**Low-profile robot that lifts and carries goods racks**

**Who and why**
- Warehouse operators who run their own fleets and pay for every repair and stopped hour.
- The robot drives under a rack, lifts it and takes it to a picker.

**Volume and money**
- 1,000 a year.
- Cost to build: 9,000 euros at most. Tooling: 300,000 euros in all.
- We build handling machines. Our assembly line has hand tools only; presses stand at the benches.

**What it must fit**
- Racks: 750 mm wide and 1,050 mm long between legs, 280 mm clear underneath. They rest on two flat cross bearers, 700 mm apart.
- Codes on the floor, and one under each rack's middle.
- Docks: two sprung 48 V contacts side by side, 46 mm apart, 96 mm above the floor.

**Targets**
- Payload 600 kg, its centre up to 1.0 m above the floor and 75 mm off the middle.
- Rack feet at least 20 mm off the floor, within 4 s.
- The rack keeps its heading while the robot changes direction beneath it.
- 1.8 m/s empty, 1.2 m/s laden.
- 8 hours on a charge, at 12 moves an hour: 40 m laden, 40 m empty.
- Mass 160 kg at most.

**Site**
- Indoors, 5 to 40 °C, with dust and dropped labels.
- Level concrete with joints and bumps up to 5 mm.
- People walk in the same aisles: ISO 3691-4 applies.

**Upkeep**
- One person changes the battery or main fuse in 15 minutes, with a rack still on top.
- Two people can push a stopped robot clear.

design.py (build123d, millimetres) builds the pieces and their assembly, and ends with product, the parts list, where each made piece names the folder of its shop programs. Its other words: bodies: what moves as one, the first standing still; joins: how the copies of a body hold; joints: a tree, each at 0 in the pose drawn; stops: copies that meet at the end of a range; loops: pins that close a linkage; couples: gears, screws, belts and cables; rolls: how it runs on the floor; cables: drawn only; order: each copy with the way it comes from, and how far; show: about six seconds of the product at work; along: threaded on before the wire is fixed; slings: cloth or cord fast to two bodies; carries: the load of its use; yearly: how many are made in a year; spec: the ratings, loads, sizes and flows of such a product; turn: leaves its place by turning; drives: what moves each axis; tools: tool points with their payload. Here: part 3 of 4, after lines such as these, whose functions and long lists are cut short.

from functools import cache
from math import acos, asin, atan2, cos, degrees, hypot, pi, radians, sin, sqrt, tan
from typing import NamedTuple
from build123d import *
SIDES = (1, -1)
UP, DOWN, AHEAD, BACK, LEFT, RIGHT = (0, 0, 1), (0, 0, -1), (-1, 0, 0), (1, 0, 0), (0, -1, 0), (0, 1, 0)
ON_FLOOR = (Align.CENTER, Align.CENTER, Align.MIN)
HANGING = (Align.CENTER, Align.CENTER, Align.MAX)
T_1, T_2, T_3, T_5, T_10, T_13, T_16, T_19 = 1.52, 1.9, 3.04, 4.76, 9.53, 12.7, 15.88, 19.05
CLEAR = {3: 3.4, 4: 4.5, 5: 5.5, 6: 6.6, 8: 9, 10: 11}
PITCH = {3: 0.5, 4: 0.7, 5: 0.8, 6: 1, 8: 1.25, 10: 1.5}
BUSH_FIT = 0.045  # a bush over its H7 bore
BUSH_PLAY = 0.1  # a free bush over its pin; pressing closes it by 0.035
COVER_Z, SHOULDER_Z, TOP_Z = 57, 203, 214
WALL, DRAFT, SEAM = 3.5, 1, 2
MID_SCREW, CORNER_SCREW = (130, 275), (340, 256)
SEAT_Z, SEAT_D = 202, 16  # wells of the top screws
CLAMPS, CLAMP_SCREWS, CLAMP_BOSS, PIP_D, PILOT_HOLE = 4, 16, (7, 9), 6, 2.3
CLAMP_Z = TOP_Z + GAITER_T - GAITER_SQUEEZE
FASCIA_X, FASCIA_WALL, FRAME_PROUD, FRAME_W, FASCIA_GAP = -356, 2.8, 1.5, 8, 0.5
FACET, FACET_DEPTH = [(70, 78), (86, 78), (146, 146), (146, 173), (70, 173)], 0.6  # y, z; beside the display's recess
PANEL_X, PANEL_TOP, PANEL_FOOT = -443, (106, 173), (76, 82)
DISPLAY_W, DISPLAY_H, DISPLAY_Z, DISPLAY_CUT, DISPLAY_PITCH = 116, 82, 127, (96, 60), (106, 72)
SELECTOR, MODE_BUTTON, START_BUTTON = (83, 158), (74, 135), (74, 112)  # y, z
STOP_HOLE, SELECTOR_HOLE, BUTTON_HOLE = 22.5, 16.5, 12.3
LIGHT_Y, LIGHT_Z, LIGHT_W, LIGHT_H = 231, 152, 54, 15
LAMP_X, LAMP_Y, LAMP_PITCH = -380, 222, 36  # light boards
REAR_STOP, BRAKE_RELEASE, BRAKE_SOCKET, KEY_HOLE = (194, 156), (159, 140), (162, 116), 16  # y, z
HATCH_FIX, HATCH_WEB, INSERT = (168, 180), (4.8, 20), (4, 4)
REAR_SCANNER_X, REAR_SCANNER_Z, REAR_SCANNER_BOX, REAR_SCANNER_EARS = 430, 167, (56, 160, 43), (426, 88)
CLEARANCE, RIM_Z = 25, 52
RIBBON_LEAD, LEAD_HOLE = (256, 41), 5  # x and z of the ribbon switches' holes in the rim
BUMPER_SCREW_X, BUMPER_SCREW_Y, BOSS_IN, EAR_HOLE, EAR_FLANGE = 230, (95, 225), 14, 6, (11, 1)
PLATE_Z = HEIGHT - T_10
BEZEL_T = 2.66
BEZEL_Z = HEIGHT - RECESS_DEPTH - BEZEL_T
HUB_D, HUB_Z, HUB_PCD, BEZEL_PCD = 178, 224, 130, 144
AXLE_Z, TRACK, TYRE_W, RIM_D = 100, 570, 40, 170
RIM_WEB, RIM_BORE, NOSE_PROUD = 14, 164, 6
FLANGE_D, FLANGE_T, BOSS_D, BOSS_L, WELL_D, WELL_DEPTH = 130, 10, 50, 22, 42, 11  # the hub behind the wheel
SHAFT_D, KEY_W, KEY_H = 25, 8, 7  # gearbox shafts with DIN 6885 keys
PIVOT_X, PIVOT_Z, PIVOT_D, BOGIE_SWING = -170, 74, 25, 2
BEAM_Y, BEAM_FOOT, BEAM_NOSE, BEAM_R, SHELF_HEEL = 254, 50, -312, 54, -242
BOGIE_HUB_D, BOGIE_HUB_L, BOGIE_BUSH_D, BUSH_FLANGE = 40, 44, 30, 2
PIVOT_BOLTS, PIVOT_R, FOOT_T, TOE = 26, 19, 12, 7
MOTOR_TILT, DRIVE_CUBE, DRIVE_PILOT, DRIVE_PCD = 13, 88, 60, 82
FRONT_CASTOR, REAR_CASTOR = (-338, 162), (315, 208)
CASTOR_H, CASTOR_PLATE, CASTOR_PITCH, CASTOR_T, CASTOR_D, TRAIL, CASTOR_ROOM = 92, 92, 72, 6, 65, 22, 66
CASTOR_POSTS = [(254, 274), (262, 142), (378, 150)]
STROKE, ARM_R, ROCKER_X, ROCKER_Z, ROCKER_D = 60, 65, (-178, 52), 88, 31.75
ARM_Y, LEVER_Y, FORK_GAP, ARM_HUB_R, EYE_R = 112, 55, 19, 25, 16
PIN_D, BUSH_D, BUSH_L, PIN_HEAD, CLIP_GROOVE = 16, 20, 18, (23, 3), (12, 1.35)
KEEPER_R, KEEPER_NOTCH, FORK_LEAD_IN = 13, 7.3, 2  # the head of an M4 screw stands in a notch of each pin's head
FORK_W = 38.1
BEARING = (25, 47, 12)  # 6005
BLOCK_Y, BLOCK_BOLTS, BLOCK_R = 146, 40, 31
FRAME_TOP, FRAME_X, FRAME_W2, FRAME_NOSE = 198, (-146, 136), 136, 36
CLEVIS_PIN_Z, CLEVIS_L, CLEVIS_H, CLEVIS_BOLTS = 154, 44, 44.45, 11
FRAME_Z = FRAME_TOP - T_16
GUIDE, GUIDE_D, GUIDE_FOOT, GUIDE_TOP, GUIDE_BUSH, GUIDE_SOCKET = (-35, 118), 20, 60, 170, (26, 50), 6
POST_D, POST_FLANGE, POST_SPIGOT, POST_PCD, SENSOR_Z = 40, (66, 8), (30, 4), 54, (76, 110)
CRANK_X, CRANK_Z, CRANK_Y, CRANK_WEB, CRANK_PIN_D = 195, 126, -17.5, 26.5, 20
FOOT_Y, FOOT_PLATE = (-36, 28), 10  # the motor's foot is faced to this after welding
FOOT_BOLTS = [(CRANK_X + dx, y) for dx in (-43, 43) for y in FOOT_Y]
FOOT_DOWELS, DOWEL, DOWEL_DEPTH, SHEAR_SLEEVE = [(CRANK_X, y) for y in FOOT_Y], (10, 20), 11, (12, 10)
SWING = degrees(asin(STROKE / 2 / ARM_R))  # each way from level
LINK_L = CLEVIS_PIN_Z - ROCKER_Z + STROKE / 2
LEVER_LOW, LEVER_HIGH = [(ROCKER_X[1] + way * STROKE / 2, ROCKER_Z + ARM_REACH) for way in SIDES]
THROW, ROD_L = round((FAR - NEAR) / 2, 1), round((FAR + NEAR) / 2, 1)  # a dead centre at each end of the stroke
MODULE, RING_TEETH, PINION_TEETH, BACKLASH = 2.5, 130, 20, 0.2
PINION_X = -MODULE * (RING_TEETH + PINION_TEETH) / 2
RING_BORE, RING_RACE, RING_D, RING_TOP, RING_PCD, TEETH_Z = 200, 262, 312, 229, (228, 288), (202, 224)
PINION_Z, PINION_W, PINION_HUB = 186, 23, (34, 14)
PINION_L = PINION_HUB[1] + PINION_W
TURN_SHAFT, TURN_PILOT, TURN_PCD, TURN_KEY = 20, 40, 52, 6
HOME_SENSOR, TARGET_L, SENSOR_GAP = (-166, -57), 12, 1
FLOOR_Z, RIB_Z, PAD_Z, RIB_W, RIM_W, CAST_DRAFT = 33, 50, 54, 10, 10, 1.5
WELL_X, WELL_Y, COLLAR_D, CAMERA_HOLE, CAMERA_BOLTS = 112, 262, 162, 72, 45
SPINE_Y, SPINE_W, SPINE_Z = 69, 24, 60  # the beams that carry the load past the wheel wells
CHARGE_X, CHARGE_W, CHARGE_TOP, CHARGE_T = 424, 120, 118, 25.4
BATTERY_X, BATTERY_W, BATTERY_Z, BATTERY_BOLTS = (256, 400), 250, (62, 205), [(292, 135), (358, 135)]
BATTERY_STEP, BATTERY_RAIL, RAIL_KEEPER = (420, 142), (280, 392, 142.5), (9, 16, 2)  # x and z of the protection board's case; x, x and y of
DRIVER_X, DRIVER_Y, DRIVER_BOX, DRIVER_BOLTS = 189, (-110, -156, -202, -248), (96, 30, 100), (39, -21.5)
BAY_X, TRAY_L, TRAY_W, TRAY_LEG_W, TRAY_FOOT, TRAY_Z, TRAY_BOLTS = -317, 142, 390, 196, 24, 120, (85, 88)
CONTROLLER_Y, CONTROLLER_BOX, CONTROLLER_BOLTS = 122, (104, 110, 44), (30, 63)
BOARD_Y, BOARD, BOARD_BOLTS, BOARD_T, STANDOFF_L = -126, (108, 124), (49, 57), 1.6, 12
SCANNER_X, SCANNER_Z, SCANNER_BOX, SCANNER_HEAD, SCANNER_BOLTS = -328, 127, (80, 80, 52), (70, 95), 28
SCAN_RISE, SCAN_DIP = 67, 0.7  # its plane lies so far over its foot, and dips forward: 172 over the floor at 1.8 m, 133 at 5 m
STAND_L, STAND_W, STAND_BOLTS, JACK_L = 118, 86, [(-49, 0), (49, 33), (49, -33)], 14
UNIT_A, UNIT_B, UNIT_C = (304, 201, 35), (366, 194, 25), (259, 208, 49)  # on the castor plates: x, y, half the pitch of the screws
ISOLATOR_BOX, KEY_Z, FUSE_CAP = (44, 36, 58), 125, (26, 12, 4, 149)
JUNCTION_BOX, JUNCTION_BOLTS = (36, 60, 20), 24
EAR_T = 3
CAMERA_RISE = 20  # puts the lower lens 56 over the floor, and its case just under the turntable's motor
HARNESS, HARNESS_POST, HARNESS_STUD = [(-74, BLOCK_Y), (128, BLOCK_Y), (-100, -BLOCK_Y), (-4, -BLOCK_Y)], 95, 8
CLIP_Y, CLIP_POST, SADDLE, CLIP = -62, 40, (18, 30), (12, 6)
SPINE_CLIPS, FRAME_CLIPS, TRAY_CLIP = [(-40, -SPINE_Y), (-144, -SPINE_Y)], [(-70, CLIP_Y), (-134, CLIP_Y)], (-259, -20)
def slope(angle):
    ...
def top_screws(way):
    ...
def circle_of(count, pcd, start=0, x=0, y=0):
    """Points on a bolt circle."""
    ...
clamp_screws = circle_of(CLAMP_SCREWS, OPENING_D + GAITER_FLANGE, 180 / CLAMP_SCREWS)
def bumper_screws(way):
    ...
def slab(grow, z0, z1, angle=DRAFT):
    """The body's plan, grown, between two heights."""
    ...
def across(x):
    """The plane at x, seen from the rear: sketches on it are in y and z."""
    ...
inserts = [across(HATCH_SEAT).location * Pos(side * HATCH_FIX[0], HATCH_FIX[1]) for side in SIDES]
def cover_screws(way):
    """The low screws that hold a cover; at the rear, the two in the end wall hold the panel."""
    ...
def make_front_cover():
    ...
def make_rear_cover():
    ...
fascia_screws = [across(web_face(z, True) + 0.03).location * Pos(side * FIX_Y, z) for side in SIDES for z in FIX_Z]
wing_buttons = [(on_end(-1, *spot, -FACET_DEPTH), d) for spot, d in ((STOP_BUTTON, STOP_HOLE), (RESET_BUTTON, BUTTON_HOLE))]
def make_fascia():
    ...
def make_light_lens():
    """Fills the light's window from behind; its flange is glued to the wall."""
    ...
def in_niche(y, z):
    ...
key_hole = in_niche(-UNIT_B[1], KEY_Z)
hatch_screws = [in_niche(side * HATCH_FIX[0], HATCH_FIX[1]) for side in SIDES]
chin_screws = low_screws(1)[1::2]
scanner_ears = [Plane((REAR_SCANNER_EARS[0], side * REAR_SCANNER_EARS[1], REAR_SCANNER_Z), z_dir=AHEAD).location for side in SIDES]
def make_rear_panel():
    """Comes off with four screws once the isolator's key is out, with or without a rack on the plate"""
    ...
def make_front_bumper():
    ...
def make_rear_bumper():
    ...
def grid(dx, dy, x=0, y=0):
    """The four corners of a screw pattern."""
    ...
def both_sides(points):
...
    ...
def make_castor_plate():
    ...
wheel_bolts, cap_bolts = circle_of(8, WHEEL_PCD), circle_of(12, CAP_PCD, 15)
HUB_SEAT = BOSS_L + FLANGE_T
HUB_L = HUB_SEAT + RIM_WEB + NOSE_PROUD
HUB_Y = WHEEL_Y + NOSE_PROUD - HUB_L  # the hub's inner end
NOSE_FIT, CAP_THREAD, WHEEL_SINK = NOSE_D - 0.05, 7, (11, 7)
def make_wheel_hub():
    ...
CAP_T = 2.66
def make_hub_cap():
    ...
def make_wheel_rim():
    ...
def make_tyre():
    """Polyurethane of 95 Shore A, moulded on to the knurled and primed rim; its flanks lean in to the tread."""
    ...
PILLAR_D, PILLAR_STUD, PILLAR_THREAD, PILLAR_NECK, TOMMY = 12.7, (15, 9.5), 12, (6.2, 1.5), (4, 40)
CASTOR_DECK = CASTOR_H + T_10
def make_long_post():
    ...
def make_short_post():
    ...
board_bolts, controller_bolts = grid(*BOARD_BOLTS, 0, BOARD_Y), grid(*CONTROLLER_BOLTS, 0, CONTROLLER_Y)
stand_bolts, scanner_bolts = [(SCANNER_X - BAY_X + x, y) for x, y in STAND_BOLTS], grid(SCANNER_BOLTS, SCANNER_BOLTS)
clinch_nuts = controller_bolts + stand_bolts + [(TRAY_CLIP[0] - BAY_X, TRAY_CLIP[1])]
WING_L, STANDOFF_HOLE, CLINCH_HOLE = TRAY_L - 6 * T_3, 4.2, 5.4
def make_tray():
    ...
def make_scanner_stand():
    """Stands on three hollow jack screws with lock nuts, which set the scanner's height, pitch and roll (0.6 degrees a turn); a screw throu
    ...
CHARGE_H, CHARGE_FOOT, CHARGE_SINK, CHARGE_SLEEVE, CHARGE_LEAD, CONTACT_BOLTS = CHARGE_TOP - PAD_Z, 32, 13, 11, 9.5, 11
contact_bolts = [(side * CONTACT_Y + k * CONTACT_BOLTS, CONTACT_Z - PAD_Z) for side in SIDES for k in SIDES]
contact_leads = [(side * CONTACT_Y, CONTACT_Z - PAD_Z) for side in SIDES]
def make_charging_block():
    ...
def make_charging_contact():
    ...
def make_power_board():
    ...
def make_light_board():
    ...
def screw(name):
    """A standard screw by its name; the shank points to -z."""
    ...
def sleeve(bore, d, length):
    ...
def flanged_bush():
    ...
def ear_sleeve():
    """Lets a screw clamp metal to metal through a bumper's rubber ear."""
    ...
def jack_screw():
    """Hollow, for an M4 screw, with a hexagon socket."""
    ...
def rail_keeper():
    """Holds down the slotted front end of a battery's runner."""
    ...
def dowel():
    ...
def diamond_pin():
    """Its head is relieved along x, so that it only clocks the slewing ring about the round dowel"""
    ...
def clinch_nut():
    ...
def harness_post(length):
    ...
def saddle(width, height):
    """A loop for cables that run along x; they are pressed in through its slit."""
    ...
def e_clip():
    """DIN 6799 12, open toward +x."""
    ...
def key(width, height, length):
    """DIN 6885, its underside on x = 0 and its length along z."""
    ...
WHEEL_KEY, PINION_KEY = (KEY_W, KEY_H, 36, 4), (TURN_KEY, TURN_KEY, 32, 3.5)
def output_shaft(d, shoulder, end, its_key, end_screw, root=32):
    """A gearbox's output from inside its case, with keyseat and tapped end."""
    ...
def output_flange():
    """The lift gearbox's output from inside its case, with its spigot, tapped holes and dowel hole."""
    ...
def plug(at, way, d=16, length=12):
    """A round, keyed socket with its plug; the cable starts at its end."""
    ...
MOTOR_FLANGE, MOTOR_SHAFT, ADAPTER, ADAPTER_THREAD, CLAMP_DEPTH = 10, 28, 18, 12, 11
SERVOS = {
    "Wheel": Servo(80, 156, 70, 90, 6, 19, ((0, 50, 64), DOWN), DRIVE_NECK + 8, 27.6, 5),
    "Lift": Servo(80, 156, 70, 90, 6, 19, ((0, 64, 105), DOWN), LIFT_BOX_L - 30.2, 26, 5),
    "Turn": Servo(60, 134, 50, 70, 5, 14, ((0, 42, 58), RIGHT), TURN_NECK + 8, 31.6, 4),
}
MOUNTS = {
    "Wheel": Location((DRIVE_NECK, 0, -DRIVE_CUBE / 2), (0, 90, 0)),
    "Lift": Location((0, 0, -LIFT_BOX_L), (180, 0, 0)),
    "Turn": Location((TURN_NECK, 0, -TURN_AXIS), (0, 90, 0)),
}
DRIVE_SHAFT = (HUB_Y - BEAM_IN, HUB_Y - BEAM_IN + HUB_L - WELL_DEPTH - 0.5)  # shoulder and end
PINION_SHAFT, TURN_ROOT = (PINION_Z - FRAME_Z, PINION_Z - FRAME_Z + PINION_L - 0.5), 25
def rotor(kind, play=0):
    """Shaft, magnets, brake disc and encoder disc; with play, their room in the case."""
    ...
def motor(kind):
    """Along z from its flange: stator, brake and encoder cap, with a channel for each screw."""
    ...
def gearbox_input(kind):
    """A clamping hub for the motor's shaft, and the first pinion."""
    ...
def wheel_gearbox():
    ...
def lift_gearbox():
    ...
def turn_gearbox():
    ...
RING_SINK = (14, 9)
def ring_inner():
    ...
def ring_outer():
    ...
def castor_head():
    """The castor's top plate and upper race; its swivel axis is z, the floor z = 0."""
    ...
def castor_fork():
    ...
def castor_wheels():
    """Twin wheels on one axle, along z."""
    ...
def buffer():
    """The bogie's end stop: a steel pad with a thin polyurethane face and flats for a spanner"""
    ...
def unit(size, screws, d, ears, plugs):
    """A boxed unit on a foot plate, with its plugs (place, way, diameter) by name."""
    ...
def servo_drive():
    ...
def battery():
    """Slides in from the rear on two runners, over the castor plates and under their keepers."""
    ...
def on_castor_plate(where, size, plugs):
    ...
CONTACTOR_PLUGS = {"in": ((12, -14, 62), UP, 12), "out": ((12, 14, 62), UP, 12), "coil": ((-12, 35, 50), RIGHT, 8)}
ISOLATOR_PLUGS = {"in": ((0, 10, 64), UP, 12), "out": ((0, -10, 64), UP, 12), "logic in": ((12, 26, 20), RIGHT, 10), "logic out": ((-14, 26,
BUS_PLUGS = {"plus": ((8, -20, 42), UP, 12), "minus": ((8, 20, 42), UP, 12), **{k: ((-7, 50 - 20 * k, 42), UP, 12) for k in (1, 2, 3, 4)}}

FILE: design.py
SAFETY_PLUGS = {
    "scanner": ((-30, -18, 74), AHEAD, 8), "trunk": ((-30, -7, 68), AHEAD, 10), "panel": ((-30, 6, 73), AHEAD, 10),
    "front ribbon": ((-30, 18, 67), AHEAD, 8), "rear ribbon": ((-30, 12, 30), AHEAD, 8),
    "drives": ((-12, -35, 76), LEFT, 10), "contactor": ((-12, -35, 50), LEFT, 8), "battery": ((12, -35, 36), LEFT, 8),
    "rear stop": ((-12, 35, 72), RIGHT, 8), "release": ((12, 35, 72), RIGHT, 8), "rear scanner": ((12, 35, 60), RIGHT, 8), "sounder": ((30, 16, 46), BACK, 8),
}
SOUNDER_PLUGS = {"in": ((-8, 11, 32), UP, 8)}


def contactor():
    return on_castor_plate(UNIT_A, (44, 54, 56), CONTACTOR_PLUGS)


KEY_D, KEY_IN, KEY_BOW = 12, 20, (30, 6, 10)
KEY_SEAT = across(ISOLATOR_BOX[0] / 2 - KEY_IN).location * Pos(0, KEY_Z - CASTOR_DECK)
KEY_L = key_hole.position.X + 4 - UNIT_B[0] - KEY_SEAT.position.X


def isolator():
    """The battery's fuse and main switch, with a second pole for the logic feed; the key's socket and the fuse's drawer look at the rear panel."""
    with BuildPart() as part:
        add(on_castor_plate(UNIT_B, ISOLATOR_BOX, ISOLATOR_PLUGS))
        with Locations(KEY_SEAT):
            Cylinder(KEY_D / 2 + 0.05, KEY_IN, align=ON_FLOOR, mode=Mode.SUBTRACT)
        with BuildSketch(across(ISOLATOR_BOX[0] / 2)):
            with Locations((0, FUSE_CAP[3] - CASTOR_DECK)):
                RectangleRounded(*FUSE_CAP[:2], 2)
        extrude(amount=FUSE_CAP[2])
    return part.part


def isolator_key():
    length, width, height = KEY_BOW
    with BuildPart() as part:
        Cylinder(KEY_D / 2, KEY_L, align=ON_FLOOR)
        with BuildSketch(Plane.XY.offset(KEY_L)):
            SlotOverall(length, width, rotation=90)
        extrude(amount=height)
    return part.part


def bus_block():
    """Both poles of the 48 V bus in a closed case: two inlets, and a two-pole outlet for each drive."""
    return on_castor_plate(UNIT_C, (30, 84, 36), BUS_PLUGS)


# Its x is up and its y to the left
JUNCTION_PLUGS = {
    **{name: ((x, side * (JUNCTION_BOX[1] / 2 + 6), z), (0, side, 0), 8) for name, x, side, z in (
        ("selector", 13, -1, 15), ("mode", 8, -1, 7), ("right light", 0, -1, 15), ("start", -12, -1, 7),
        ("stop", 12, 1, 15), ("reset", -6, 1, 6), ("left light", 2, 1, 15), ("display", -13, 1, 15))},
    "trunk": ((JUNCTION_BOX[0] / 2 + 6, -16, 12), BACK, 12),
}


def junction_box():
    """Gathers all of the fascia's leads into one."""
    return unit(JUNCTION_BOX, [(k * JUNCTION_BOLTS, 0) for k in SIDES], 3, (2 * JUNCTION_BOLTS + 10, 20), JUNCTION_PLUGS)


def safety_controller():
    return on_castor_plate(UNIT_A, (44, 54, 82), SAFETY_PLUGS)


def sounder():
    return on_castor_plate(UNIT_B, (28, 36, 26), SOUNDER_PLUGS)


REAR_PORTS = {"trunk": (31, 35), "can": (19, 35), "lift high": (19, 21), "lift low": (25, 9), "scanner": (-30, 22), "camera down": (-42, 9)}  # y, z
SIDE_PORTS = {"power": (18, 32), "camera up": (43, 36), "home": (43, 22)}  # x, z
CONTROLLER_PLUGS = {
    **{name: ((CONTROLLER_BOX[0] / 2 + 6, y, z), BACK, 10) for name, (y, z) in REAR_PORTS.items()},
    **{name: ((x, -CONTROLLER_BOX[1] / 2 - 6, z), LEFT, 10) for name, (x, z) in SIDE_PORTS.items()},
}
ANTENNAS = [(22, k * 36) for k in SIDES]


def controller():
    x, _, z = CONTROLLER_BOX
    with BuildPart() as part:
        add(unit(CONTROLLER_BOX, grid(*CONTROLLER_BOLTS), 4, (x - 8, 2 * CONTROLLER_BOLTS[1] + 14), CONTROLLER_PLUGS))
        add([Pos(px, py, z) * tapped(6, 8) for px, py in ANTENNAS], mode=Mode.SUBTRACT)
    return part.part


def antenna():
    return turned((0, -6), (6, -6), (6, 0), (10, 0), (10, 8), (7, 30), (0, 32))


SCANNER_PLUGS = {name: ((SCANNER_BOX[0] / 2 + 6, y, 12), BACK, 10) for name, y in (("data", 20), ("safety", 4))}
REAR_SCANNER_PLUG = ((-16, REAR_SCANNER_BOX[1] / 2 + 6, 12), RIGHT, 9)


def scanner():
    """A square case under the flared window of its turning mirror."""
    (x, y, z), (head, top) = SCANNER_BOX, SCANNER_HEAD
    with BuildPart() as part:
        with BuildSketch():
            RectangleRounded(x, y, 8)
        extrude(amount=z)
        add(turned((0, z), (head - 12, z), (head - 4, 2 * SCAN_RISE - z), (head, 2 * SCAN_RISE - z), (head, top - 3), (head - 6, top), (0, top)))
        add([plug(*words, 8) for words in SCANNER_PLUGS.values()])
        add([Location((px, py), (180, 0, 0)) * tapped(4, 9) for px, py in scanner_bolts], mode=Mode.SUBTRACT)
    return part.part


def rear_scanner():
    """A flat solid-state scanner, with an ear on each side."""
    (x, y, z), (seat, half) = REAR_SCANNER_BOX, REAR_SCANNER_EARS
    with BuildPart() as part:
        Box(x, y, z)
        chamfer(part.edges().filter_by(Axis.Z).group_by(Axis.X)[-1], 8)
        with BuildSketch(across(seat - REAR_SCANNER_X)):
            SlotCenterToCenter(2 * half, 12)
            with Locations((half, 0), (-half, 0)):
                Circle(CLEAR[4] / 2, mode=Mode.SUBTRACT)
        extrude(amount=-EAR_T)
        add(plug(*REAR_SCANNER_PLUG, 8))
    return part.part


CAMERA_T, CAMERA_PLUG = 4, (0, 28, -21)


def camera():
    """A code reader: lens and ring light on +z of its flange."""
    with BuildPart() as part:
        with BuildSketch():
            SlotOverall(2 * CAMERA_BOLTS + 14, 44, rotation=90)
        extrude(amount=CAMERA_T)
        add(turned((0, CAMERA_T), (66, CAMERA_T), (66, 20), (60, 20), (40, 14), (22, 14), (22, 22), (16, 22), (0, 20)))
        with BuildSketch():
            RectangleRounded(42, 42, 5)
        extrude(amount=-26)
        add(plug(CAMERA_PLUG, RIGHT, 9, 8))
        add(holes(camera_bolts, CLEAR[4]), mode=Mode.SUBTRACT)
    return part.part


SENSOR_L, HOME_L = 30, 54


def sensor(length):
    """An inductive sensor with an M8 x 1 barrel; its face is on z = 0."""
    return turned((0, -length), (6, -length), (8, 3 - length), (8, 0), (0, 0))


def panel_switch(hole, bezel, height, length):
    """The body of a switch, with a threaded barrel for its panel hole and a keyed plug at its tail."""
    d = int(hole)
    return turned((0, -length), (d - 3, -length), (d - 3, 8 - length), (d, 8 - length), (d, 0), (bezel, 0), (bezel, height - 0.8), (bezel - 1.6, height), (0, height))


def panel_nut(hole):
    with BuildPart() as part:
        with BuildSketch():
            RegularPolygon(int(hole) / 2 + 2, 8, major_radius=False)
            Circle(int(hole) / 2, mode=Mode.SUBTRACT)
        extrude(amount=-4)
    return part.part


STOP_COLLAR, STOP_L, SWITCH_L = 9, 36, 24


def mushroom():
    with BuildPart() as part:
        add(turned((0, 0), (15, 0), (15, 4), (28, 5), (28, 14), (0, 14)))
        fillet(part.edges().filter_by(GeomType.CIRCLE).sort_by(Axis.Z)[-1], 5)
    return part.part


def brake_socket():
    """Takes a portable 24 V supply that opens the brakes when the battery is dead."""
    with BuildPart() as part:
        add(panel_switch(BUTTON_HOLE, 17, 4, SWITCH_L))
        with Locations((0, 0, 4)):
            Cylinder(4, 10, align=HANGING, mode=Mode.SUBTRACT)
    return part.part


def selector():
    with BuildPart() as part:
        add(panel_switch(SELECTOR_HOLE, 22, 8, SWITCH_L))
        with BuildSketch(Plane.XY.offset(8)):
            SlotOverall(20, 6, rotation=60)
        extrude(amount=13)
    return part.part


DISPLAY_T, DISPLAY_BACK, SCREEN = 9, 26, (86, 52, 1)
DISPLAY_PLUG = ((DISPLAY_CUT[0] / 2, -20, -14), BACK)


def display():
    with BuildPart() as part:
        with BuildSketch():
            RectangleRounded(DISPLAY_W, DISPLAY_H, 3)
        extrude(amount=DISPLAY_T)
        with BuildSketch():
            RectangleRounded(*DISPLAY_CUT, 3)
        extrude(amount=-DISPLAY_BACK)
        with Locations((0, 2, DISPLAY_T)):
            Box(*SCREEN[:2], SCREEN[2] + 0.6, align=HANGING, mode=Mode.SUBTRACT)
        add([Location((x, y), (180, 0, 0)) * tapped(3, 6) for x, y in grid(DISPLAY_PITCH[0] / 2, DISPLAY_PITCH[1] / 2)], mode=Mode.SUBTRACT)
        add([Location((0, k * JUNCTION_BOLTS, -DISPLAY_BACK), (180, 0, 0)) * tapped(3, 6) for k in SIDES], mode=Mode.SUBTRACT)
    return part.part


def screen():
    with BuildPart() as part:
        Box(*SCREEN, align=ON_FLOOR)
    return part.part


RIBBON_Z, RIBBON_T, RIBBON_END = (31, 45), 4.4, WELL_X + 4


def ribbon_switch():
    """A tape switch laid round the base's rim from one wheel well to the other, 1.8 behind the bumper's apron."""
    grow = (CLEARANCE - RIBBON_Z[0]) * slope(CAST_DRAFT)
    with BuildPart() as part:
        add(slab(grow + RIBBON_T, *RIBBON_Z, CAST_DRAFT))
        add(slab(0.02, CLEARANCE, RIM_Z, CAST_DRAFT), mode=Mode.SUBTRACT)
        split(bisect_by=across(RIBBON_END))
    return part.part


# ---------------------------------------------------------------- where everything stands

HAND = {1: "right", -1: "left"}
FLIP = Rot(180, 0, 0)
at = {}  # piece: the body and the place of each copy
rotors = {}  # body: its kind of motor, the body that carries it, and the place of its flange


def put(piece, body, *places):
    at.setdefault(piece, []).extend((body, place) for place in places)


def level(points, z):
    return [Pos(x, y, z) for x, y in points]


def along_y(x, y, z, way, turn=0):
    """A place whose z points along y (way), with its x turned up from +x."""
    return Plane((x, y, z), x_dir=(cos(radians(turn)), 0, sin(radians(turn))), z_dir=(0, way, 0)).location


def upright(x, y, z, thickness, turn=0, way=-1):
    """The place of a plate that stands on edge, centred on y, its upper face looking that way."""
    return along_y(x, y - way * thickness / 2, z, way, turn)


def lying(side, z, thickness):
    """The place of a flat plate that is turned over for the left side."""
    return Pos(0, 0, z) if side > 0 else Pos(0, 0, z + thickness) * FLIP


def ahead(x, y, z):
    """A place that looks forward, with its y up."""
    return Plane((x, y, z), x_dir=(0, -1, 0), z_dir=AHEAD).location


def pinned(body, x, y, z, keeper, mouth):
    """A pin through a fork, its head outward, with its keeper and its clip; the last two are the angles at which these point."""
    way = -1 if y > 0 else 1
    place, clip = (along_y(x, y - way * FORK_W / 2, z, way, turn) for turn in (keeper, mouth))
    put("Pin", body, place)
    put("Keeper screw", body, place * Pos(KEEPER_R, 0, (FORK_W - FORK_GAP) / 2 - T_10 if "rocker" in body else 0) * FLIP)
    put("Pin clip", body, clip * Pos(0, 0, PIN_GRIP + 0.025))


def bar(piece, body, start, y, turn, length):
    """An eye bar with its two bushes."""
    place = upright(start[0], y, start[1], T_16, turn)
    put(piece, body, place)
    put("Eye bush", body, *[place * Pos(x, 0, (T_16 - BUSH_L) / 2) for x in (0, length)])


def gearmotor(kind, body, place, turn):
    """A gearbox with its motor, whose plug is turned to one side; the rotor and the gearbox's input are a body of their own."""
    flange, spins = place * MOUNTS[kind] * Rot(0, 0, turn), body.replace("bogie", "wheel rotor") if kind == "Wheel" else f"{kind.lower()} rotor"
    rotors[spins] = (kind, body, flange)
    put(f"{kind} gearbox", body, place)
    put(f"{kind} motor", body, flange)
    put(f"M{SERVOS[kind].screw} motor screw", body, *[flange * bolt for bolt in level(SERVOS[kind].bolts, MOTOR_FLANGE)])
    put(f"{kind} rotor", spins, flange)
    put(f"{kind} gearbox input", spins, place * MOUNTS[kind])
    put(f"M{SERVOS[kind].clamp} clamping screw", spins, place * MOUNTS[kind] * SERVOS[kind].clamp_seat)


# Skin
for piece in ("Base", "Front cover", "Rear cover", "Rear panel", "Fascia", "Front bumper", "Rear bumper", "Battery"):
    put(piece, "chassis", Pos())
put("Ribbon switch", "chassis", Rot(0, 0, 180), Pos())
put("Grommet", "chassis", *[place * Pos(0, 0, -RIM_W) for place in lead_holes])
put("Long post", "chassis", *level(long_posts, PAD_Z))
put("Short post", "chassis", *level(both_sides([CORNER_SCREW]), CASTOR_DECK))
for way in (-1, 1):
    put("Top screw", "chassis", *level(top_screws(way), SEAT_Z))
    put("Cover screw", "chassis", *cover_screws(way))
    put("Ear sleeve", "chassis", *level(bumper_screws(way), COVER_Z))
    put("Bumper screw", "chassis", *level(bumper_screws(way), COVER_Z + EAR_FLANGE[1]))
put("Fascia screw", "chassis", *fascia_screws)
put("Insert", "chassis", *inserts)
put("Panel screw", "chassis", *hatch_screws, *chin_screws)
put("Gaiter", "chassis", Pos())
put("Gaiter clamp", "chassis", *[Location((0, 0, CLAMP_Z), 360 * k / CLAMPS) for k in range(CLAMPS)])
put("Clamp screw", "chassis", *level(clamp_screws, CLAMP_Z + T_1))

# Fascia
for side in SIDES:
    put("Light lens", "chassis", Location((0, side * LIGHT_Y, LIGHT_Z), (90 - 90 * side, 0, 0)))
    put("Light board", "chassis", ahead(LAMP_X + BOARD_T, side * LAMP_Y, LIGHT_Z))
    put("Light screw", "chassis", *[across(LAMP_X + BOARD_T).location * Pos(side * LAMP_Y, LIGHT_Z + k * LAMP_PITCH / 2) for k in SIDES])
put("Display", "chassis", ahead(PANEL_X, 0, DISPLAY_Z))
put("Screen", "chassis", ahead(PANEL_X - DISPLAY_T + SCREEN[2] + 0.6, 0, DISPLAY_Z + 2))
put("Display screw", "chassis", *[across(PANEL_X + FASCIA_WALL).location * Pos(y, z) for y, z in grid(DISPLAY_PITCH[0] / 2, DISPLAY_PITCH[1] / 2, 0, DISPLAY_Z)])
junction = Plane((PANEL_X + DISPLAY_BACK, 0, DISPLAY_Z), x_dir=UP, z_dir=BACK).location
put("Junction box", "chassis", junction)
put("Junction screw", "chassis", *[junction * Pos(k * JUNCTION_BOLTS, 0, EAR_T) for k in SIDES])
for place, wall in ((wing_buttons[0][0], FASCIA_WALL - FACET_DEPTH), (in_niche(*REAR_STOP), WALL - 0.2)):
    put("Stop switch", "chassis", place)
    put("Stop mushroom", "chassis", place * Pos(0, 0, STOP_COLLAR))
    put("Stop nut", "chassis", place * Pos(0, 0, -wall - 0.2))
for place, wall in ((ahead(PANEL_X, *SELECTOR), FASCIA_WALL), (in_niche(*BRAKE_RELEASE), WALL)):
    put("Selector", "chassis", place)
    put("Selector nut", "chassis", place * Pos(0, 0, -wall))
for piece, place, wall in (("Button", ahead(PANEL_X, *MODE_BUTTON), FASCIA_WALL), ("Button", wing_buttons[1][0], FASCIA_WALL - FACET_DEPTH + 0.07),
                           ("Start button", ahead(PANEL_X, *START_BUTTON), FASCIA_WALL), ("Brake socket", in_niche(*BRAKE_SOCKET), WALL)):
    put(piece, "chassis", place)
    put("Button nut", "chassis", place * Pos(0, 0, -wall))

# Bogies, wheels and castors
castors = {}
for side in SIDES:
    bogie, wheel = f"{HAND[side]} bogie", f"{HAND[side]} wheel"
    put("Bogie beam", bogie, upright(0, side * BEAM_Y, 0, T_16))
    put("Bogie shelf", bogie, lying(side, CASTOR_H, T_13))
    put("Bogie hub", bogie, along_y(PIVOT_X, side * (BEAM_Y - BOGIE_HUB_L / 2), PIVOT_Z, side))
    put("Pivot bush", bogie, *[along_y(PIVOT_X, side * BEAM_Y + k * BOGIE_HUB_L / 2, PIVOT_Z, k) for k in SIDES])
    put("Pivot block", "chassis", *[Location((PIVOT_X, side * y, PIVOT_Z), (0, 0, 90 + 90 * side)) * upright(0, 0, 0, T_16) for y in PIVOT_BLOCK_Y])
    put("Pivot pin", "chassis", along_y(PIVOT_X, side * (BEAM_Y - PIVOT_PIN_L / 2), PIVOT_Z, side))
    put("Pivot set screw", "chassis", Pos(PIVOT_X, side * PIVOT_BLOCK_Y[1], PIVOT_Z + PIVOT_NECK / 2 + 8))
    gearmotor("Wheel", bogie, along_y(0, side * BEAM_IN, AXLE_Z, side, 180 - MOTOR_TILT), 90 - 90 * side)
    put("Drive screw", bogie, *[along_y(x, side * BEAM_OUT, z, side) for x, z in drive_bolts])
    hub = along_y(0, side * HUB_Y, AXLE_Z, side, 90)
    put("Wheel shaft", wheel, hub * Pos(0, 0, BEAM_IN - HUB_Y))
    put("Wheel key", wheel, hub * Pos(SHAFT_D / 2 - WHEEL_KEY[3], 0, (HUB_L - WELL_DEPTH - 0.5) / 2))
    put("Wheel hub", wheel, hub)
    put("Hub washer", wheel, hub * Pos(0, 0, HUB_L - WELL_DEPTH))
    put("Hub screw", wheel, hub * Pos(0, 0, HUB_L - WELL_DEPTH + 3))
    put("Hub cap", wheel, hub * Pos(0, 0, HUB_L))
    put("Cap screw", wheel, *[hub * place for place in level(cap_bolts, HUB_L + CAP_T)])
    for piece in ("Wheel rim", "Tyre"):
        put(piece, wheel, hub * Pos(0, 0, HUB_SEAT + RIM_WEB - TYRE_W))
    put("Wheel screw", wheel, *[hub * place for place in level(wheel_bolts, HUB_SEAT + RIM_WEB - WHEEL_SINK[1])])
    put("Castor plate", "chassis", lying(side, CASTOR_H, T_10))
    for end, body, (x, y) in (("front", bogie, FRONT_CASTOR), ("rear", "chassis", REAR_CASTOR)):
        name = f"{end} {HAND[side]} castor"
        castors[name] = (body, x, side * y)
        put("Castor head", body, Pos(x, side * y))
        put("Castor screw", body, *[place * FLIP for place in level(castor_bolts(x, side * y), CASTOR_H - CASTOR_T)])
        put("Castor fork", name, Pos(x, side * y))
        put("Castor wheels", name + " wheels", along_y(x + TRAIL, side * y, CASTOR_D / 2, 1))
put("Pivot screw", "chassis", *level(pivot_bolts, PAD_Z + FOOT_T))
put("Castor plate screw", "chassis", *level(both_sides(CASTOR_POSTS), CASTOR_DECK))
put("Buffer", "chassis", *level(buffers, FLOOR_Z))

# Lift
ROCKERS = ("front rocker", "rear rocker")
FORK = (FORK_GAP + T_10) / 2
for rocker, x in zip(ROCKERS, ROCKER_X):
    put("Rocker shaft", rocker, along_y(x, 0, ROCKER_Z, 1))
    levers = (LEVER_Y,) if rocker == ROCKERS[0] else (LEVER_Y, -LEVER_Y)
    for y, turn in [(y, 90 - SWING) for y in levers] + [(side * ARM_Y, -SWING) for side in SIDES]:
        put("Rocker arm", rocker, *[upright(x, y + k * FORK * y / abs(y), ROCKER_Z, T_10, turn, y / abs(y)) for k in (-1, 1)])
    for side in SIDES:
        seat = along_y(x, side * SHOULDER_Y, ROCKER_Z, side)
        put("Bearing inner", rocker, seat)
        put("Bearing outer", "chassis", seat)
        put("Bearing block", "chassis", Location((x, side * BLOCK_Y, ROCKER_Z), (0, 0, 90 - 90 * side)) * upright(0, 0, 0, T_19))
put("Shear sleeve", "chassis", *level(sleeved_bolts, PAD_Z - SHEAR_SLEEVE[1] / 2))
put("Block screw", "chassis", *level(block_bolts, PAD_Z + FOOT_T))
LOW_EYE = ROCKER_Z - STROKE / 2
for k, (x, y) in enumerate(lift_points):
    bar("Link", f"link {k + 1}", (x, LOW_EYE), y, 90, LINK_L)
    pinned(ROCKERS[k // 2], x, y, LOW_EYE, 180 - SWING, -90)
for x, y in lift_points:
    put("Clevis", "lift frame", Location((x, y, FRAME_Z), (0, 0, 180 * (y > 0))))
    pinned("lift frame", x, y, CLEVIS_PIN_Z, 90, 0 if x < 0 else 180)
LEVER_FRONT = (LEVER_LOW[0] - COUPLER_L, LEVER_LOW[1])
CRANK_TURN = degrees(atan2(CRANK_Z - LEVER_LOW[1], CRANK_X - LEVER_LOW[0]))
CRANK_PIN = (CRANK_X + THROW * cos(radians(CRANK_TURN)), CRANK_Z + THROW * sin(radians(CRANK_TURN)))
CRANK_RANGE = round(degrees(atan2(LEVER_HIGH[1] - CRANK_Z, LEVER_HIGH[0] - CRANK_X)) - CRANK_TURN)
bar("Coupler", "coupler", LEVER_FRONT, LEVER_Y, 0, COUPLER_L)
bar("Connecting rod", "connecting rod", LEVER_LOW, -LEVER_Y, CRANK_TURN, ROD_L)
for rocker, (x, z), y in ((ROCKERS[0], LEVER_FRONT, LEVER_Y), (ROCKERS[1], LEVER_LOW, LEVER_Y), (ROCKERS[1], LEVER_LOW, -LEVER_Y)):
    pinned(rocker, x, y, z, -90 - SWING, -90)
put("Motor foot", "chassis", Pos(CRANK_X, 0, PAD_Z))
put("Dowel", "chassis", *level(FOOT_DOWELS, PAD_Z - DOWEL_DEPTH))
put("Foot screw", "chassis", *level(FOOT_BOLTS, PAD_Z + FOOT_PLATE))
lift_face = along_y(CRANK_X, 0, CRANK_Z, -1)
put("Motor upright", "chassis", lift_face)
gearmotor("Lift", "chassis", lift_face, 180)
put("Lift screw", "chassis", *[lift_face * place for place in level(lift_bolts, T_16)])
crank = along_y(CRANK_X, CRANK_Y, CRANK_Z, -1, CRANK_TURN + 180)
put("Lift shaft", "crank", crank * Pos(0, 0, CRANK_Y))
put("Crank", "crank", crank)
put("Dowel", "crank", crank * Pos(*crank_dowel, DOWEL_DEPTH - DOWEL[1]))
put("Crank screw", "crank", *[crank * place for place in level(crank_bolts, CRANK_WEB - CRANK_SINK[1])])
put("Crank pin", "crank", crank * Pos(-THROW, 0))
put("Pin clip", "crank", along_y(CRANK_PIN[0], CRANK_Y - CRANK_GRIP - 0.025, CRANK_PIN[1], -1, -90))
put("Guide post", "chassis", *[place * Rot(0, 0, 180) for place in level(guides, PAD_Z)])
put("Guide bush", "chassis", *level(guides, GUIDE_TOP - GUIDE_BUSH[1]))
put("Guide screw", "chassis", *level(post_bolts, PAD_Z + POST_FLANGE[1]))
put("Lift sensor", "chassis", *[Location((GUIDE[0] - POST_BORE / 2, GUIDE[1], z), (0, 90, 0)) for z in SENSOR_Z])
put("Sensor nut", "chassis", *[Location((GUIDE[0] - POST_D / 2, GUIDE[1], z), (0, 90, 0)) for z in SENSOR_Z])
put("Guide rod", "lift frame", *level(guides, GUIDE_FOOT))
put("Rod screw", "lift frame", *level(guides, FRAME_TOP))
put("Lift frame", "lift frame", Pos(0, 0, FRAME_Z))
put("Clevis screw", "lift frame", *level(clevis_bolts, FRAME_TOP))
put("Camera", "lift frame", Location((0, 0, FRAME_TOP), 180))
put("Camera screw", "lift frame", *level(camera_bolts, FRAME_TOP + CAMERA_T))
put("Camera spacer", "chassis", *level(camera_bolts, PAD_Z))
put("Camera", "chassis", Location((0, 0, PAD_Z + CAMERA_RISE + CAMERA_T), (180, 0, 0)))
put("Long camera screw", "chassis", *level(camera_bolts, PAD_Z + CAMERA_RISE + CAMERA_T))

# Turntable
gearmotor("Turn", "lift frame", Pos(PINION_X, 0, FRAME_Z), 180)
put("Turn screw", "lift frame", *level(turn_bolts, FRAME_TOP))
put("Home sensor", "lift frame", Pos(*HOME_SENSOR, TABLE_HEADS - TARGET_L - SENSOR_GAP))
put("Sensor nut", "lift frame", Pos(*HOME_SENSOR, FRAME_TOP) * Rot(180, 0, 0))
pinion = Location((PINION_X, 0, PINION_Z), (0, 0, 180 / PINION_TEETH))
put("Turn shaft", "pinion", pinion * Pos(0, 0, FRAME_Z - PINION_Z))
put("Pinion", "pinion", pinion)
put("Pinion key", "pinion", pinion * Pos(TURN_SHAFT / 2 - PINION_KEY[3], 0, (PINION_L - 0.5) / 2))
put("Pinion washer", "pinion", pinion * Pos(0, 0, PINION_L))
put("Pinion screw", "pinion", pinion * Pos(0, 0, PINION_L + 2))
put("Gear guard", "lift frame", Pos(0, 0, FRAME_TOP))
put("Guard screw", "lift frame", *level(guard_bolts, FRAME_TOP + T_2))
far_pin, near_pin = level(ring_dowels, FRAME_TOP - DOWEL[1] / 2)
put("Dowel", "lift frame", near_pin)
put("Diamond pin", "lift frame", far_pin * Rot(Z=degrees(atan2(far_pin.position.Y, far_pin.position.X))))
put("Slewing ring inner", "lift frame", Pos())
put("Ring screw", "lift frame", *level(inner_bolts, RING_TOP - 4 - RING_SINK[1]))
put("Slewing ring outer", "turntable", Pos())
put("Turntable", "turntable", Pos())
put("Home target", "turntable", Pos(*HOME_SENSOR, TABLE_HEADS))
put("Turntable screw", "turntable", *level(outer_bolts, TABLE_HEADS))
put("Load plate", "turntable", Pos(0, 0, PLATE_Z))
put("Plate hub", "turntable", Pos(0, 0, HUB_Z))
put("Plate screw", "turntable", *level(hub_bolts, BEZEL_Z))
put("Bezel", "turntable", Pos(0, 0, BEZEL_Z))
put("Bezel screw", "turntable", *level(bezel_bolts, BEZEL_Z + BEZEL_T))

# Electrics
put("Rail keeper", "chassis", *level(both_sides(BATTERY_BOLTS[:1]), CASTOR_DECK))
put("Battery screw", "chassis", *level(both_sides(BATTERY_BOLTS[:1]), CASTOR_DECK + EAR_T + 0.2 + RAIL_KEEPER[2]), *level(both_sides(BATTERY_BOLTS[1:]), CASTOR_DECK + EAR_T))
put("Servo drive", "chassis", *level([(DRIVER_X, y) for y in DRIVER_Y], PAD_Z))
put("Drive foot screw", "chassis", *level(driver_bolts, PAD_Z + EAR_T))
for piece, where, side in (("Contactor", UNIT_A, -1), ("Isolator", UNIT_B, -1), ("Bus block", UNIT_C, -1), ("Safety controller", UNIT_A, 1), ("Sounder", UNIT_B, 1)):
    put(piece, "chassis", Pos(where[0], side * where[1], CASTOR_DECK))
    put("Unit screw", "chassis", *level([(x, side * y) for x, y in unit_bolts(where)], CASTOR_DECK + EAR_T))
put("Isolator key", "isolator key", Pos(UNIT_B[0], -UNIT_B[1], CASTOR_DECK) * KEY_SEAT)
tray = Pos(BAY_X, 0, TRAY_Z)
BOARD_Z = TRAY_Z - T_3 + STANDOFF_L
put("Tray", "chassis", tray)

put("Tray screw", "chassis", *level(grid(*TRAY_BOLTS, BAY_X), PAD_Z + T_3))
put("Standoff", "chassis", *[tray * place for place in level(board_bolts, -T_3)])
put("Clinch nut", "chassis", *[tray * place * FLIP for place in level(clinch_nuts, -T_3)])
put("Power board", "chassis", Pos(BAY_X, BOARD_Y, BOARD_Z))
put("Board screw", "chassis", *[tray * place for place in level(board_bolts, BOARD_Z + BOARD_T - TRAY_Z)])
put("Controller", "chassis", tray * Pos(0, CONTROLLER_Y))
put("Controller screw", "chassis", *[tray * place for place in level(controller_bolts, EAR_T)])
put("Antenna", "chassis", *[tray * Pos(x, CONTROLLER_Y + y, CONTROLLER_BOX[2]) for x, y in ANTENNAS])
stand = Location((SCANNER_X, 0, SCANNER_Z), (0, -SCAN_DIP, 0)) * Pos(0, 0, -T_5)
put("Scanner stand", "chassis", stand)
put("Scanner", "chassis", stand * Pos(0, 0, T_5))
put("Stand screw", "chassis", *[tray * place for place in level(stand_bolts, JACK_L)])
put("Jack screw", "chassis", *[stand * Pos(x, y, TRAY_Z - (stand * Pos(x, y)).position.Z) for x, y in STAND_BOLTS])
put("Jack nut", "chassis", *[stand * place * FLIP for place in level(STAND_BOLTS, T_5)])
put("Scanner screw", "chassis", *[stand * place * FLIP for place in level(scanner_bolts, 0)])
put("Rear scanner", "chassis", Pos(REAR_SCANNER_X, 0, REAR_SCANNER_Z))
put("Rear scanner screw", "chassis", *[place * Pos(0, 0, EAR_T) for place in scanner_ears])
charger = across(CHARGE_X).location * Pos(0, PAD_Z)
put("Charging block", "chassis", charger)
put("Charging sleeve", "chassis", *level(charge_bolts, PAD_Z))
put("Charging screw", "chassis", *level(charge_bolts, PAD_Z + CHARGE_FOOT))
put("Charging contact", "chassis", *[charger * place for place in level(contact_leads, CHARGE_T)])
put("Contact screw", "chassis", *[charger * place for place in level(contact_bolts, CHARGE_T + T_5)])
put("Harness post", "chassis", *level(HARNESS, RIB_Z))
put("Cable saddle", "chassis", *level(HARNESS, RIB_Z + HARNESS_POST))
put("Clip post", "chassis", Pos(*TRAY_CLIP, TRAY_Z))
put("Cable clip", "chassis", *level(SPINE_CLIPS, SPINE_Z), Location((*TRAY_CLIP, TRAY_Z + CLIP_POST), 90))
put("Clip post", "lift frame", Pos(*FRAME_CLIPS[1], FRAME_Z) * FLIP)
put("Cable clip", "lift frame", *[Pos(*spot, z) * FLIP for spot, z in zip(FRAME_CLIPS, (FRAME_Z, FRAME_Z - CLIP_POST))])

# Every screw that goes into metal is set with medium thread locker; those that touch ABS, which it would crack, have a dry nylon patch (DIN 267-28) instead
SCREWS = {
    "Top screw": "ISO7380 M5x12", "Cover screw": "ISO7380 M3x12", "Bumper screw": "ISO7380 M4x12", "Fascia screw": "TAPPING 3.5x13",
    "Light screw": "TAPPING 2.9x9.5", "Display screw": "ISO4762 M3x8", "Pivot set screw": "ISO4026 M6x8", "Drive screw": "ISO4762 M8x30",
    "Hub screw": "ISO7380 M8x16", "Cap screw": "ISO10642 M3x8", "Wheel screw": "ISO4762 M6x16", "Castor screw": "ISO4762 M8x14",
    "Pivot screw": "ISO4762 M8x30", "Castor plate screw": "ISO4762 M8x25", "Block screw": "ISO4762 M8x30", "Foot screw": "ISO4762 M10x25",
    "Lift screw": "ISO10642 M10x30", "Crank screw": "ISO4762 M8x30", "Guide screw": "ISO4762 M6x20", "Clevis screw": "ISO10642 M8x25",
    "Camera screw": "ISO4762 M4x14", "Turn screw": "ISO10642 M5x25", "Pinion screw": "ISO7380 M5x12", "Ring screw": "ISO4762 M8x30",
    "Turntable screw": "ISO10642 M8x25", "Plate screw": "ISO10642 M8x20", "Bezel screw": "ISO10642 M3x8", "Battery screw": "ISO4762 M6x12",
    "Drive foot screw": "ISO4762 M5x12", "Junction screw": "ISO4762 M3x8", "Unit screw": "ISO4762 M5x10", "Tray screw": "ISO4762 M5x12",
    "Board screw": "ISO4762 M3x8", "Controller screw": "ISO4762 M4x8", "Stand screw": "ISO4762 M4x20", "Scanner screw": "ISO10642 M4x12",
    "Charging screw": "ISO4762 M6x45", "Contact screw": "ISO10642 M4x16", "M6 motor screw": "ISO4762 M6x20", "M5 motor screw": "ISO4762 M5x20",
    "M5 clamping screw": "ISO4762 M5x16", "M4 clamping screw": "ISO4762 M4x14", "Rod screw": "ISO10642 M10x25", "Long camera screw": "ISO4762 M4x30",
    "Guard screw": "ISO7380 M4x12", "Home target": f"ISO10642 M6x{TARGET_L}", "Clamp screw": "TAPPING 2.9x9.5",
    "Keeper screw": "ISO4762 M4x8", "Panel screw": "ISO7380 M3x12", "Rear scanner screw": "TAPPING 3.5x13",
}


def copies(piece, shape=None):
    """Every copy of a piece, in its place; a screw brings its own shape."""
    shape = shape or screw(SCREWS[piece])
    return [place * shape for _, place in at[piece]]


if __name__ == "__main__":
    assembly = Compound(children=[
        *copies("Base", make_base()),  # Base
        *copies("Front cover", make_front_cover()),  # Front cover
        *copies("Rear cover", make_rear_cover()),  # Rear cover
        *copies("Rear panel", make_rear_panel()),  # Rear panel
        *copies("Fascia", make_fascia()),  # Fascia
        *copies("Front bumper", make_front_bumper()),  # Front bumper
        *copies("Rear bumper", make_rear_bumper()),  # Rear bumper
        *copies("Long post", make_long_post()),  # Long post
        *copies("Short post", make_short_post()),  # Short post
        *copies("Light lens", make_light_lens()),  # Light lens
        *copies("Light board", make_light_board()),  # Light board
        *copies("Bogie beam", make_bogie_beam()),  # Bogie beam
        *copies("Bogie shelf", make_bogie_shelf()),  # Bogie shelf
        *copies("Bogie hub", make_bogie_hub()),  # Bogie hub
        *copies("Pivot block", make_pivot_block()),  # Pivot block
        *copies("Pivot pin", make_pivot_pin()),  # Pivot pin
        *copies("Wheel hub", make_wheel_hub()),  # Wheel hub
        *copies("Hub cap", make_hub_cap()),  # Hub cap
        *copies("Wheel rim", make_wheel_rim()),  # Wheel rim
        *copies("Tyre", make_tyre()),  # Tyre
        *copies("Castor plate", make_castor_plate()),  # Castor plate
        *copies("Rocker shaft", make_rocker_shaft()),  # Rocker shaft
        *copies("Rocker arm", make_rocker_arm()),  # Rocker arm
        *copies("Bearing block", make_bearing_block()),  # Bearing block
        *copies("Link", make_link()),  # Link
        *copies("Pin", make_pin()),  # Pin
        *copies("Clevis", make_clevis()),  # Clevis
        *copies("Coupler", make_coupler()),  # Coupler
        *copies("Connecting rod", make_connecting_rod()),  # Connecting rod
        *copies("Motor foot", make_motor_foot()),  # Motor foot
        *copies("Motor upright", make_motor_upright()),  # Motor upright
        *copies("Crank", make_crank()),  # Crank
        *copies("Crank pin", make_crank_pin()),  # Crank pin
        *copies("Guide post", make_guide_post()),  # Guide post
        *copies("Guide rod", make_guide_rod()),  # Guide rod
        *copies("Lift frame", make_lift_frame()),  # Lift frame
        *copies("Pinion", make_pinion()),  # Pinion
        *copies("Gear guard", make_gear_guard()),  # Gear guard
        *copies("Turntable", make_turntable()),  # Turntable
        *copies("Load plate", make_load_plate()),  # Load plate
        *copies("Plate hub", make_plate_hub()),  # Plate hub
        *copies("Bezel", make_bezel()),  # Bezel
        *copies("Gaiter", make_gaiter()),  # Gaiter
        *copies("Gaiter clamp", make_gaiter_clamp()),  # Gaiter clamp
        *copies("Tray", make_tray()),  # Tray
        *copies("Power board", make_power_board()),  # Power board
        *copies("Scanner stand", make_scanner_stand()),  # Scanner stand
        *copies("Charging block", make_charging_block()),  # Charging block
        *copies("Charging contact", make_charging_contact()),  # Charging contact
        *copies("Battery", battery()),  # Battery
        *copies("Ribbon switch", ribbon_switch()),  # Ribbon switch
        *copies("Grommet", sleeve(3, LEAD_HOLE + 0.1, RIM_W - 1)),  # Grommet
        *copies("Ear sleeve", ear_sleeve()),  # Ear sleeve
        *copies("Display", display()),  # Display
        *copies("Screen", screen()),  # Screen
        *copies("Stop switch", panel_switch(STOP_HOLE, 28, STOP_COLLAR, STOP_L)),  # Stop switch
        *copies("Stop mushroom", mushroom()),  # Stop mushroom
        *copies("Stop nut", panel_nut(STOP_HOLE)),  # Stop nut
        *copies("Selector", selector()),  # Selector
        *copies("Selector nut", panel_nut(SELECTOR_HOLE)),  # Selector nut
        *copies("Button", panel_switch(BUTTON_HOLE, 17, 4, SWITCH_L)),  # Button
        *copies("Button nut", panel_nut(BUTTON_HOLE)),  # Button nut
        *copies("Brake socket", brake_socket()),  # Brake socket
        *copies("Start button", panel_switch(BUTTON_HOLE, 17, 5, SWITCH_L)),  # Start button
        *copies("Pivot bush", flanged_bush()),  # Pivot bush
        *copies("Wheel gearbox", wheel_gearbox()),  # Wheel gearbox
        *copies("Wheel motor", motor("Wheel")),  # Wheel motor
        *copies("Wheel rotor", rotor("Wheel")),  # Wheel rotor
        *copies("Wheel gearbox input", gearbox_input("Wheel")),  # Wheel gearbox input
        *copies("Wheel shaft", output_shaft(SHAFT_D, *DRIVE_SHAFT, WHEEL_KEY, 8)),  # Wheel shaft
        *copies("Wheel key", key(*WHEEL_KEY[:3])),  # Wheel key
        *copies("Hub washer", sleeve(8.4, 36, 3)),  # Hub washer
        *copies("Castor head", castor_head()),  # Castor head
        *copies("Castor fork", castor_fork()),  # Castor fork
        *copies("Castor wheels", castor_wheels()),  # Castor wheels
        *copies("Buffer", buffer()),  # Buffer
        *copies("Bearing inner", sleeve(BEARING[0], 32, BEARING[2])),  # Bearing inner
        *copies("Bearing outer", sleeve(32.1, *BEARING[1:])),  # Bearing outer
        *copies("Shear sleeve", sleeve(SHEAR_SLEEVE[0] - 2, *SHEAR_SLEEVE)),  # Shear sleeve
        *copies("Eye bush", sleeve(RUNNING_D + BUSH_PLAY, BUSH_D + BUSH_FIT, BUSH_L)),  # Eye bush
        *copies("Pin clip", e_clip()),  # Pin clip
        *copies("Dowel", dowel()),  # Dowel
        *copies("Diamond pin", diamond_pin()),  # Diamond pin
        *copies("Lift gearbox", lift_gearbox()),  # Lift gearbox
        *copies("Lift motor", motor("Lift")),  # Lift motor
        *copies("Lift rotor", rotor("Lift")),  # Lift rotor
        *copies("Lift gearbox input", gearbox_input("Lift")),  # Lift gearbox input
        *copies("Lift shaft", output_flange()),  # Lift shaft
        *copies("Guide bush", sleeve(GUIDE_FIT + BUSH_PLAY, GUIDE_BUSH[0] + BUSH_FIT, GUIDE_BUSH[1])),  # Guide bush
        *copies("Lift sensor", sensor(SENSOR_L)),  # Lift sensor
        *copies("Sensor nut", panel_nut(8)),  # Sensor nut
        *copies("Jack screw", jack_screw()),  # Jack screw
        *copies("Jack nut", panel_nut(8)),  # Jack nut
        *copies("Camera", camera()),  # Camera
        *copies("Camera spacer", sleeve(CLEAR[4], 8, CAMERA_RISE)),  # Camera spacer
        *copies("Turn gearbox", turn_gearbox()),  # Turn gearbox
        *copies("Turn motor", motor("Turn")),  # Turn motor
        *copies("Turn rotor", rotor("Turn")),  # Turn rotor
        *copies("Turn gearbox input", gearbox_input("Turn")),  # Turn gearbox input
        *copies("Home sensor", sensor(HOME_L)),  # Home sensor
        *copies("Turn shaft", output_shaft(TURN_SHAFT, *PINION_SHAFT, PINION_KEY, 5, TURN_ROOT)),  # Turn shaft
        *copies("Pinion key", key(*PINION_KEY[:3])),  # Pinion key
        *copies("Pinion washer", sleeve(5.3, 28, 2)),  # Pinion washer
        *copies("Slewing ring inner", ring_inner()),  # Slewing ring inner
        *copies("Slewing ring outer", ring_outer()),  # Slewing ring outer
        *copies("Servo drive", servo_drive()),  # Servo drive
        *copies("Contactor", contactor()),  # Contactor
        *copies("Isolator", isolator()),  # Isolator
        *copies("Isolator key", isolator_key()),  # Isolator key
        *copies("Bus block", bus_block()),  # Bus block
        *copies("Junction box", junction_box()),  # Junction box
        *copies("Safety controller", safety_controller()),  # Safety controller
        *copies("Sounder", sounder()),  # Sounder
        *copies("Standoff", sleeve(3, STANDOFF_HOLE, STANDOFF_L)),  # Standoff
        *copies("Clinch nut", clinch_nut()),  # Clinch nut
        *copies("Controller", controller()),  # Controller
        *copies("Antenna", antenna()),  # Antenna
        *copies("Scanner", scanner()),  # Scanner
        *copies("Charging sleeve", sleeve(CLEAR[6], CHARGE_SLEEVE + 0.08, CHARGE_FOOT)),  # Charging sleeve
        *copies("Harness post", harness_post(HARNESS_POST)),  # Harness post
        *copies("Cable saddle", saddle(*SADDLE)),  # Cable saddle
        *copies("Clip post", harness_post(CLIP_POST)),  # Clip post
        *copies("Cable clip", saddle(*CLIP)),  # Cable clip
        *copies("Rear scanner", rear_scanner()),  # Rear scanner
        *copies("Rail keeper", rail_keeper()),  # Rail keeper
        *copies("Insert", turned((3, 0), (INSERT[0], 0), (INSERT[0], -INSERT[1]), (3, -INSERT[1]))),  # Insert
        *copies("Top screw"),  # Top screw
        *copies("Cover screw"),  # Cover screw
        *copies("Bumper screw"),  # Bumper screw
        *copies("Fascia screw"),  # Fascia screw
        *copies("Light screw"),  # Light screw
        *copies("Display screw"),  # Display screw
        *copies("Pivot set screw"),  # Pivot set screw
        *copies("M6 motor screw"),  # M6 motor screw
        *copies("M5 clamping screw"),  # M5 clamping screw
        *copies("Drive screw"),  # Drive screw
        *copies("Hub screw"),  # Hub screw
        *copies("Cap screw"),  # Cap screw
        *copies("Wheel screw"),  # Wheel screw
        *copies("Castor screw"),  # Castor screw
        *copies("Pivot screw"),  # Pivot screw
        *copies("Castor plate screw"),  # Castor plate screw
        *copies("Block screw"),  # Block screw
        *copies("Foot screw"),  # Foot screw
        *copies("Lift screw"),  # Lift screw
        *copies("Crank screw"),  # Crank screw
        *copies("Guide screw"),  # Guide screw
        *copies("Rod screw"),  # Rod screw
        *copies("Clevis screw"),  # Clevis screw
        *copies("Camera screw"),  # Camera screw
        *copies("Long camera screw"),  # Long camera screw
        *copies("M5 motor screw"),  # M5 motor screw
        *copies("M4 clamping screw"),  # M4 clamping screw
        *copies("Turn screw"),  # Turn screw
        *copies("Pinion screw"),  # Pinion screw
        *copies("Guard screw"),  # Guard screw
        *copies("Ring screw"),  # Ring screw
        *copies("Home target"),  # Home target
        *copies("Turntable screw"),  # Turntable screw
        *copies("Plate screw"),  # Plate screw
        *copies("Bezel screw"),  # Bezel screw
        *copies("Battery screw"),  # Battery screw
        *copies("Drive foot screw"),  # Drive foot screw
        *copies("Junction screw"),  # Junction screw
        *copies("Clamp screw"),  # Clamp screw
        *copies("Unit screw"),  # Unit screw
        *copies("Tray screw"),  # Tray screw
        *copies("Board screw"),  # Board screw
        *copies("Controller screw"),  # Controller screw
        *copies("Stand screw"),  # Stand screw
        *copies("Scanner screw"),  # Scanner screw
        *copies("Charging screw"),  # Charging screw
        *copies("Contact screw"),  # Contact screw
        *copies("Keeper screw"),  # Keeper screw
        *copies("Panel screw"),  # Panel screw
        *copies("Rear scanner screw"),  # Rear scanner screw
    ])


# ---------------------------------------------------------------- the product


def names(piece, body=None):
    """The copies of a piece, or those on one body."""
    return [f"{piece}-{k + 1}" for k, (on, _) in enumerate(at[piece]) if body in (None, on)]


def one(piece, body=None):
    return names(piece, body)[0]


def place_of(copy):
    piece, _, number = copy.rpartition("-")
    return at[piece][int(number) - 1][1]


def axis_of(copy, way=(0, 0, 1)):
    """A direction of a copy's own frame, in the product's."""
    place = place_of(copy)
    return [round(v, 4) for v in (place * Pos(way)).position - place.position]


def made(material, finish, **more):
    return {"material": material, "finish": finish, **more}


def bought(name, grams, finish="black plastic", material="steel", **more):
    return {"bought": name, "grams": grams, "finish": finish, "material": material, **more}


def threads(d, points, z0, z1, male=False, pitch=None):
    return [{"male": male, "d": d, "pitch": pitch or PITCH[d], "from": [x, y, z0], "to": [x, y, z1]} for x, y in points]


def moved(place, some_threads):
    return [{**t, **{end: [round(v, 2) for v in (place * Pos(t[end])).position] for end in ("from", "to")}} for t in some_threads]


def barrel(hole, length):
    return threads(int(hole), [(0, 0)], 0, 8 - length, True, 1)


def nut(hole):
    return threads(int(hole), [(0, 0)], 0, -4, pitch=1)


RED, RUBBER, GREY, FRAME_GREY = "#f2331c plastic", "#3c3e43 rubber", "#747576 paint", "dark grey paint"
S235, S355, ALU, SHEET_ALU, CAST_ALU, CRMO = "mild steel S235", "structural steel S355", "aluminium 6061-T6", "aluminium 5052-H32", "aluminium A356", "alloy steel 42CrMo4"
ORIGIN = [(0, 0)]
POST_STUDS = [threads(8, ORIGIN, -PILLAR_NECK[1], -stud, True) for stud in PILLAR_STUD]
MADE = {
    "Base": made(CAST_ALU, FRAME_GREY, threads=threads(8, long_posts, PAD_Z, PAD_Z - 20)),
    "Front cover": made("ABS", RED), "Rear cover": made("ABS", RED), "Fascia": made("ABS", "#17181a plastic"),
    "Light lens": made("acrylic", "#3cc41e plastic"),
    "Front bumper": made("rubber EPDM", RUBBER), "Rear bumper": made("rubber EPDM", RUBBER),
    "Long post": made(ALU, "aluminium", threads=POST_STUDS[0]), "Short post": made(ALU, "aluminium", threads=POST_STUDS[1]),
    "Load plate": made(ALU, GREY), "Plate hub": made(ALU, "black paint"), "Bezel": made(SHEET_ALU, GREY),
    "Turntable": made(CAST_ALU, "black paint"), "Pinion": made(CRMO, "blackened steel"),
    "Lift frame": made(ALU, "aluminium"), "Clevis": made(S355, "zinc steel"),
    "Guide post": made(ALU, "aluminium"), "Guide rod": made("steel C45", "steel"),
    "Rocker shaft": made(S355, "zinc steel"), "Rocker arm": made(S355, "zinc steel"), "Bearing block": made(ALU, "aluminium"),
    "Link": made(S355, "zinc steel"), "Coupler": made(S355, "zinc steel"), "Connecting rod": made(S355, "zinc steel"),
    "Pin": made(CRMO, "steel"), "Crank pin": made(CRMO, "steel"), "Crank": made("steel C45", "zinc steel"),
    "Motor upright": made(S235, FRAME_GREY), "Motor foot": made(S235, FRAME_GREY),
    "Bogie beam": made(S235, FRAME_GREY), "Bogie shelf": made(S235, FRAME_GREY), "Bogie hub": made(S235, FRAME_GREY),
    "Pivot block": made(S355, "zinc steel"), "Pivot pin": made(CRMO, "steel"),
    "Castor plate": made(S235, "zinc steel", threads=threads(8, [CORNER_SCREW], 0, T_10)),
    "Wheel hub": made("steel C45", "blackened steel"), "Wheel rim": made(ALU, "#4a4b4d paint"), "Hub cap": made(SHEET_ALU, "#4a4b4d paint"), "Tyre": made("TPU", "#2a2a2c rubber"),
    "Tray": made(SHEET_ALU, "aluminium"), "Scanner stand": made(SHEET_ALU, "aluminium"),
    "Charging block": made("acetal (POM)", "black plastic"), "Charging contact": made("copper", "silver"),
    "Power board": made("FR4", "green"), "Light board": made("FR4", "green"), "Gear guard": made(SHEET_ALU, "black paint"),
    "Gaiter": made("rubber CR", "black rubber"), "Gaiter clamp": made(SHEET_ALU, "#f2331c paint"), "Rear panel": made("ABS", "#17181a plastic"),
}
RATIO = {"Wheel": 15, "Lift": 150, "Turn": 30}
# Each with the grams of its case and of its moving parts
MOTORS = {
    "Wheel": ("servo motor 48 V 750 W 3000 rpm, 80 mm flange, 24 V spring brake of 1.2 to 1.7 N m, safety encoder, shaft seal", 2600, 600),
    "Lift": ("servo motor 48 V 750 W 3000 rpm, 80 mm flange, 24 V spring brake, absolute encoder, shaft seal", 2600, 600),
    "Turn": ("servo motor 48 V 400 W 3000 rpm, 60 mm flange, 24 V spring brake, multi-turn absolute encoder, shaft seal", 1400, 300),
}
GEARBOXES = {
    "Wheel": (f"right-angle planetary gearbox {RATIO['Wheel']}:1, sealed, taper-roller output bearings", 3000, 200, 500),
    "Lift": (f"three-stage planetary gearbox {RATIO['Lift']}:1, 260 N m, sealed, flange output on taper-roller bearings for 10 kN and 600 N m of tilt", 6000, 220, 1400),
    "Turn": (f"right-angle planetary gearbox {RATIO['Turn']}:1, 40 N m, sealed, taper-roller output bearings for 3 kN", 1700, 120, 240),
}
FACE_THREADS = {"Wheel": threads(8, circle_of(4, DRIVE_PCD, 45), 0, -16), "Lift": threads(10, lift_bolts, 0, -20), "Turn": threads(5, circle_of(4, TURN_PCD, 45), 0, -10)}
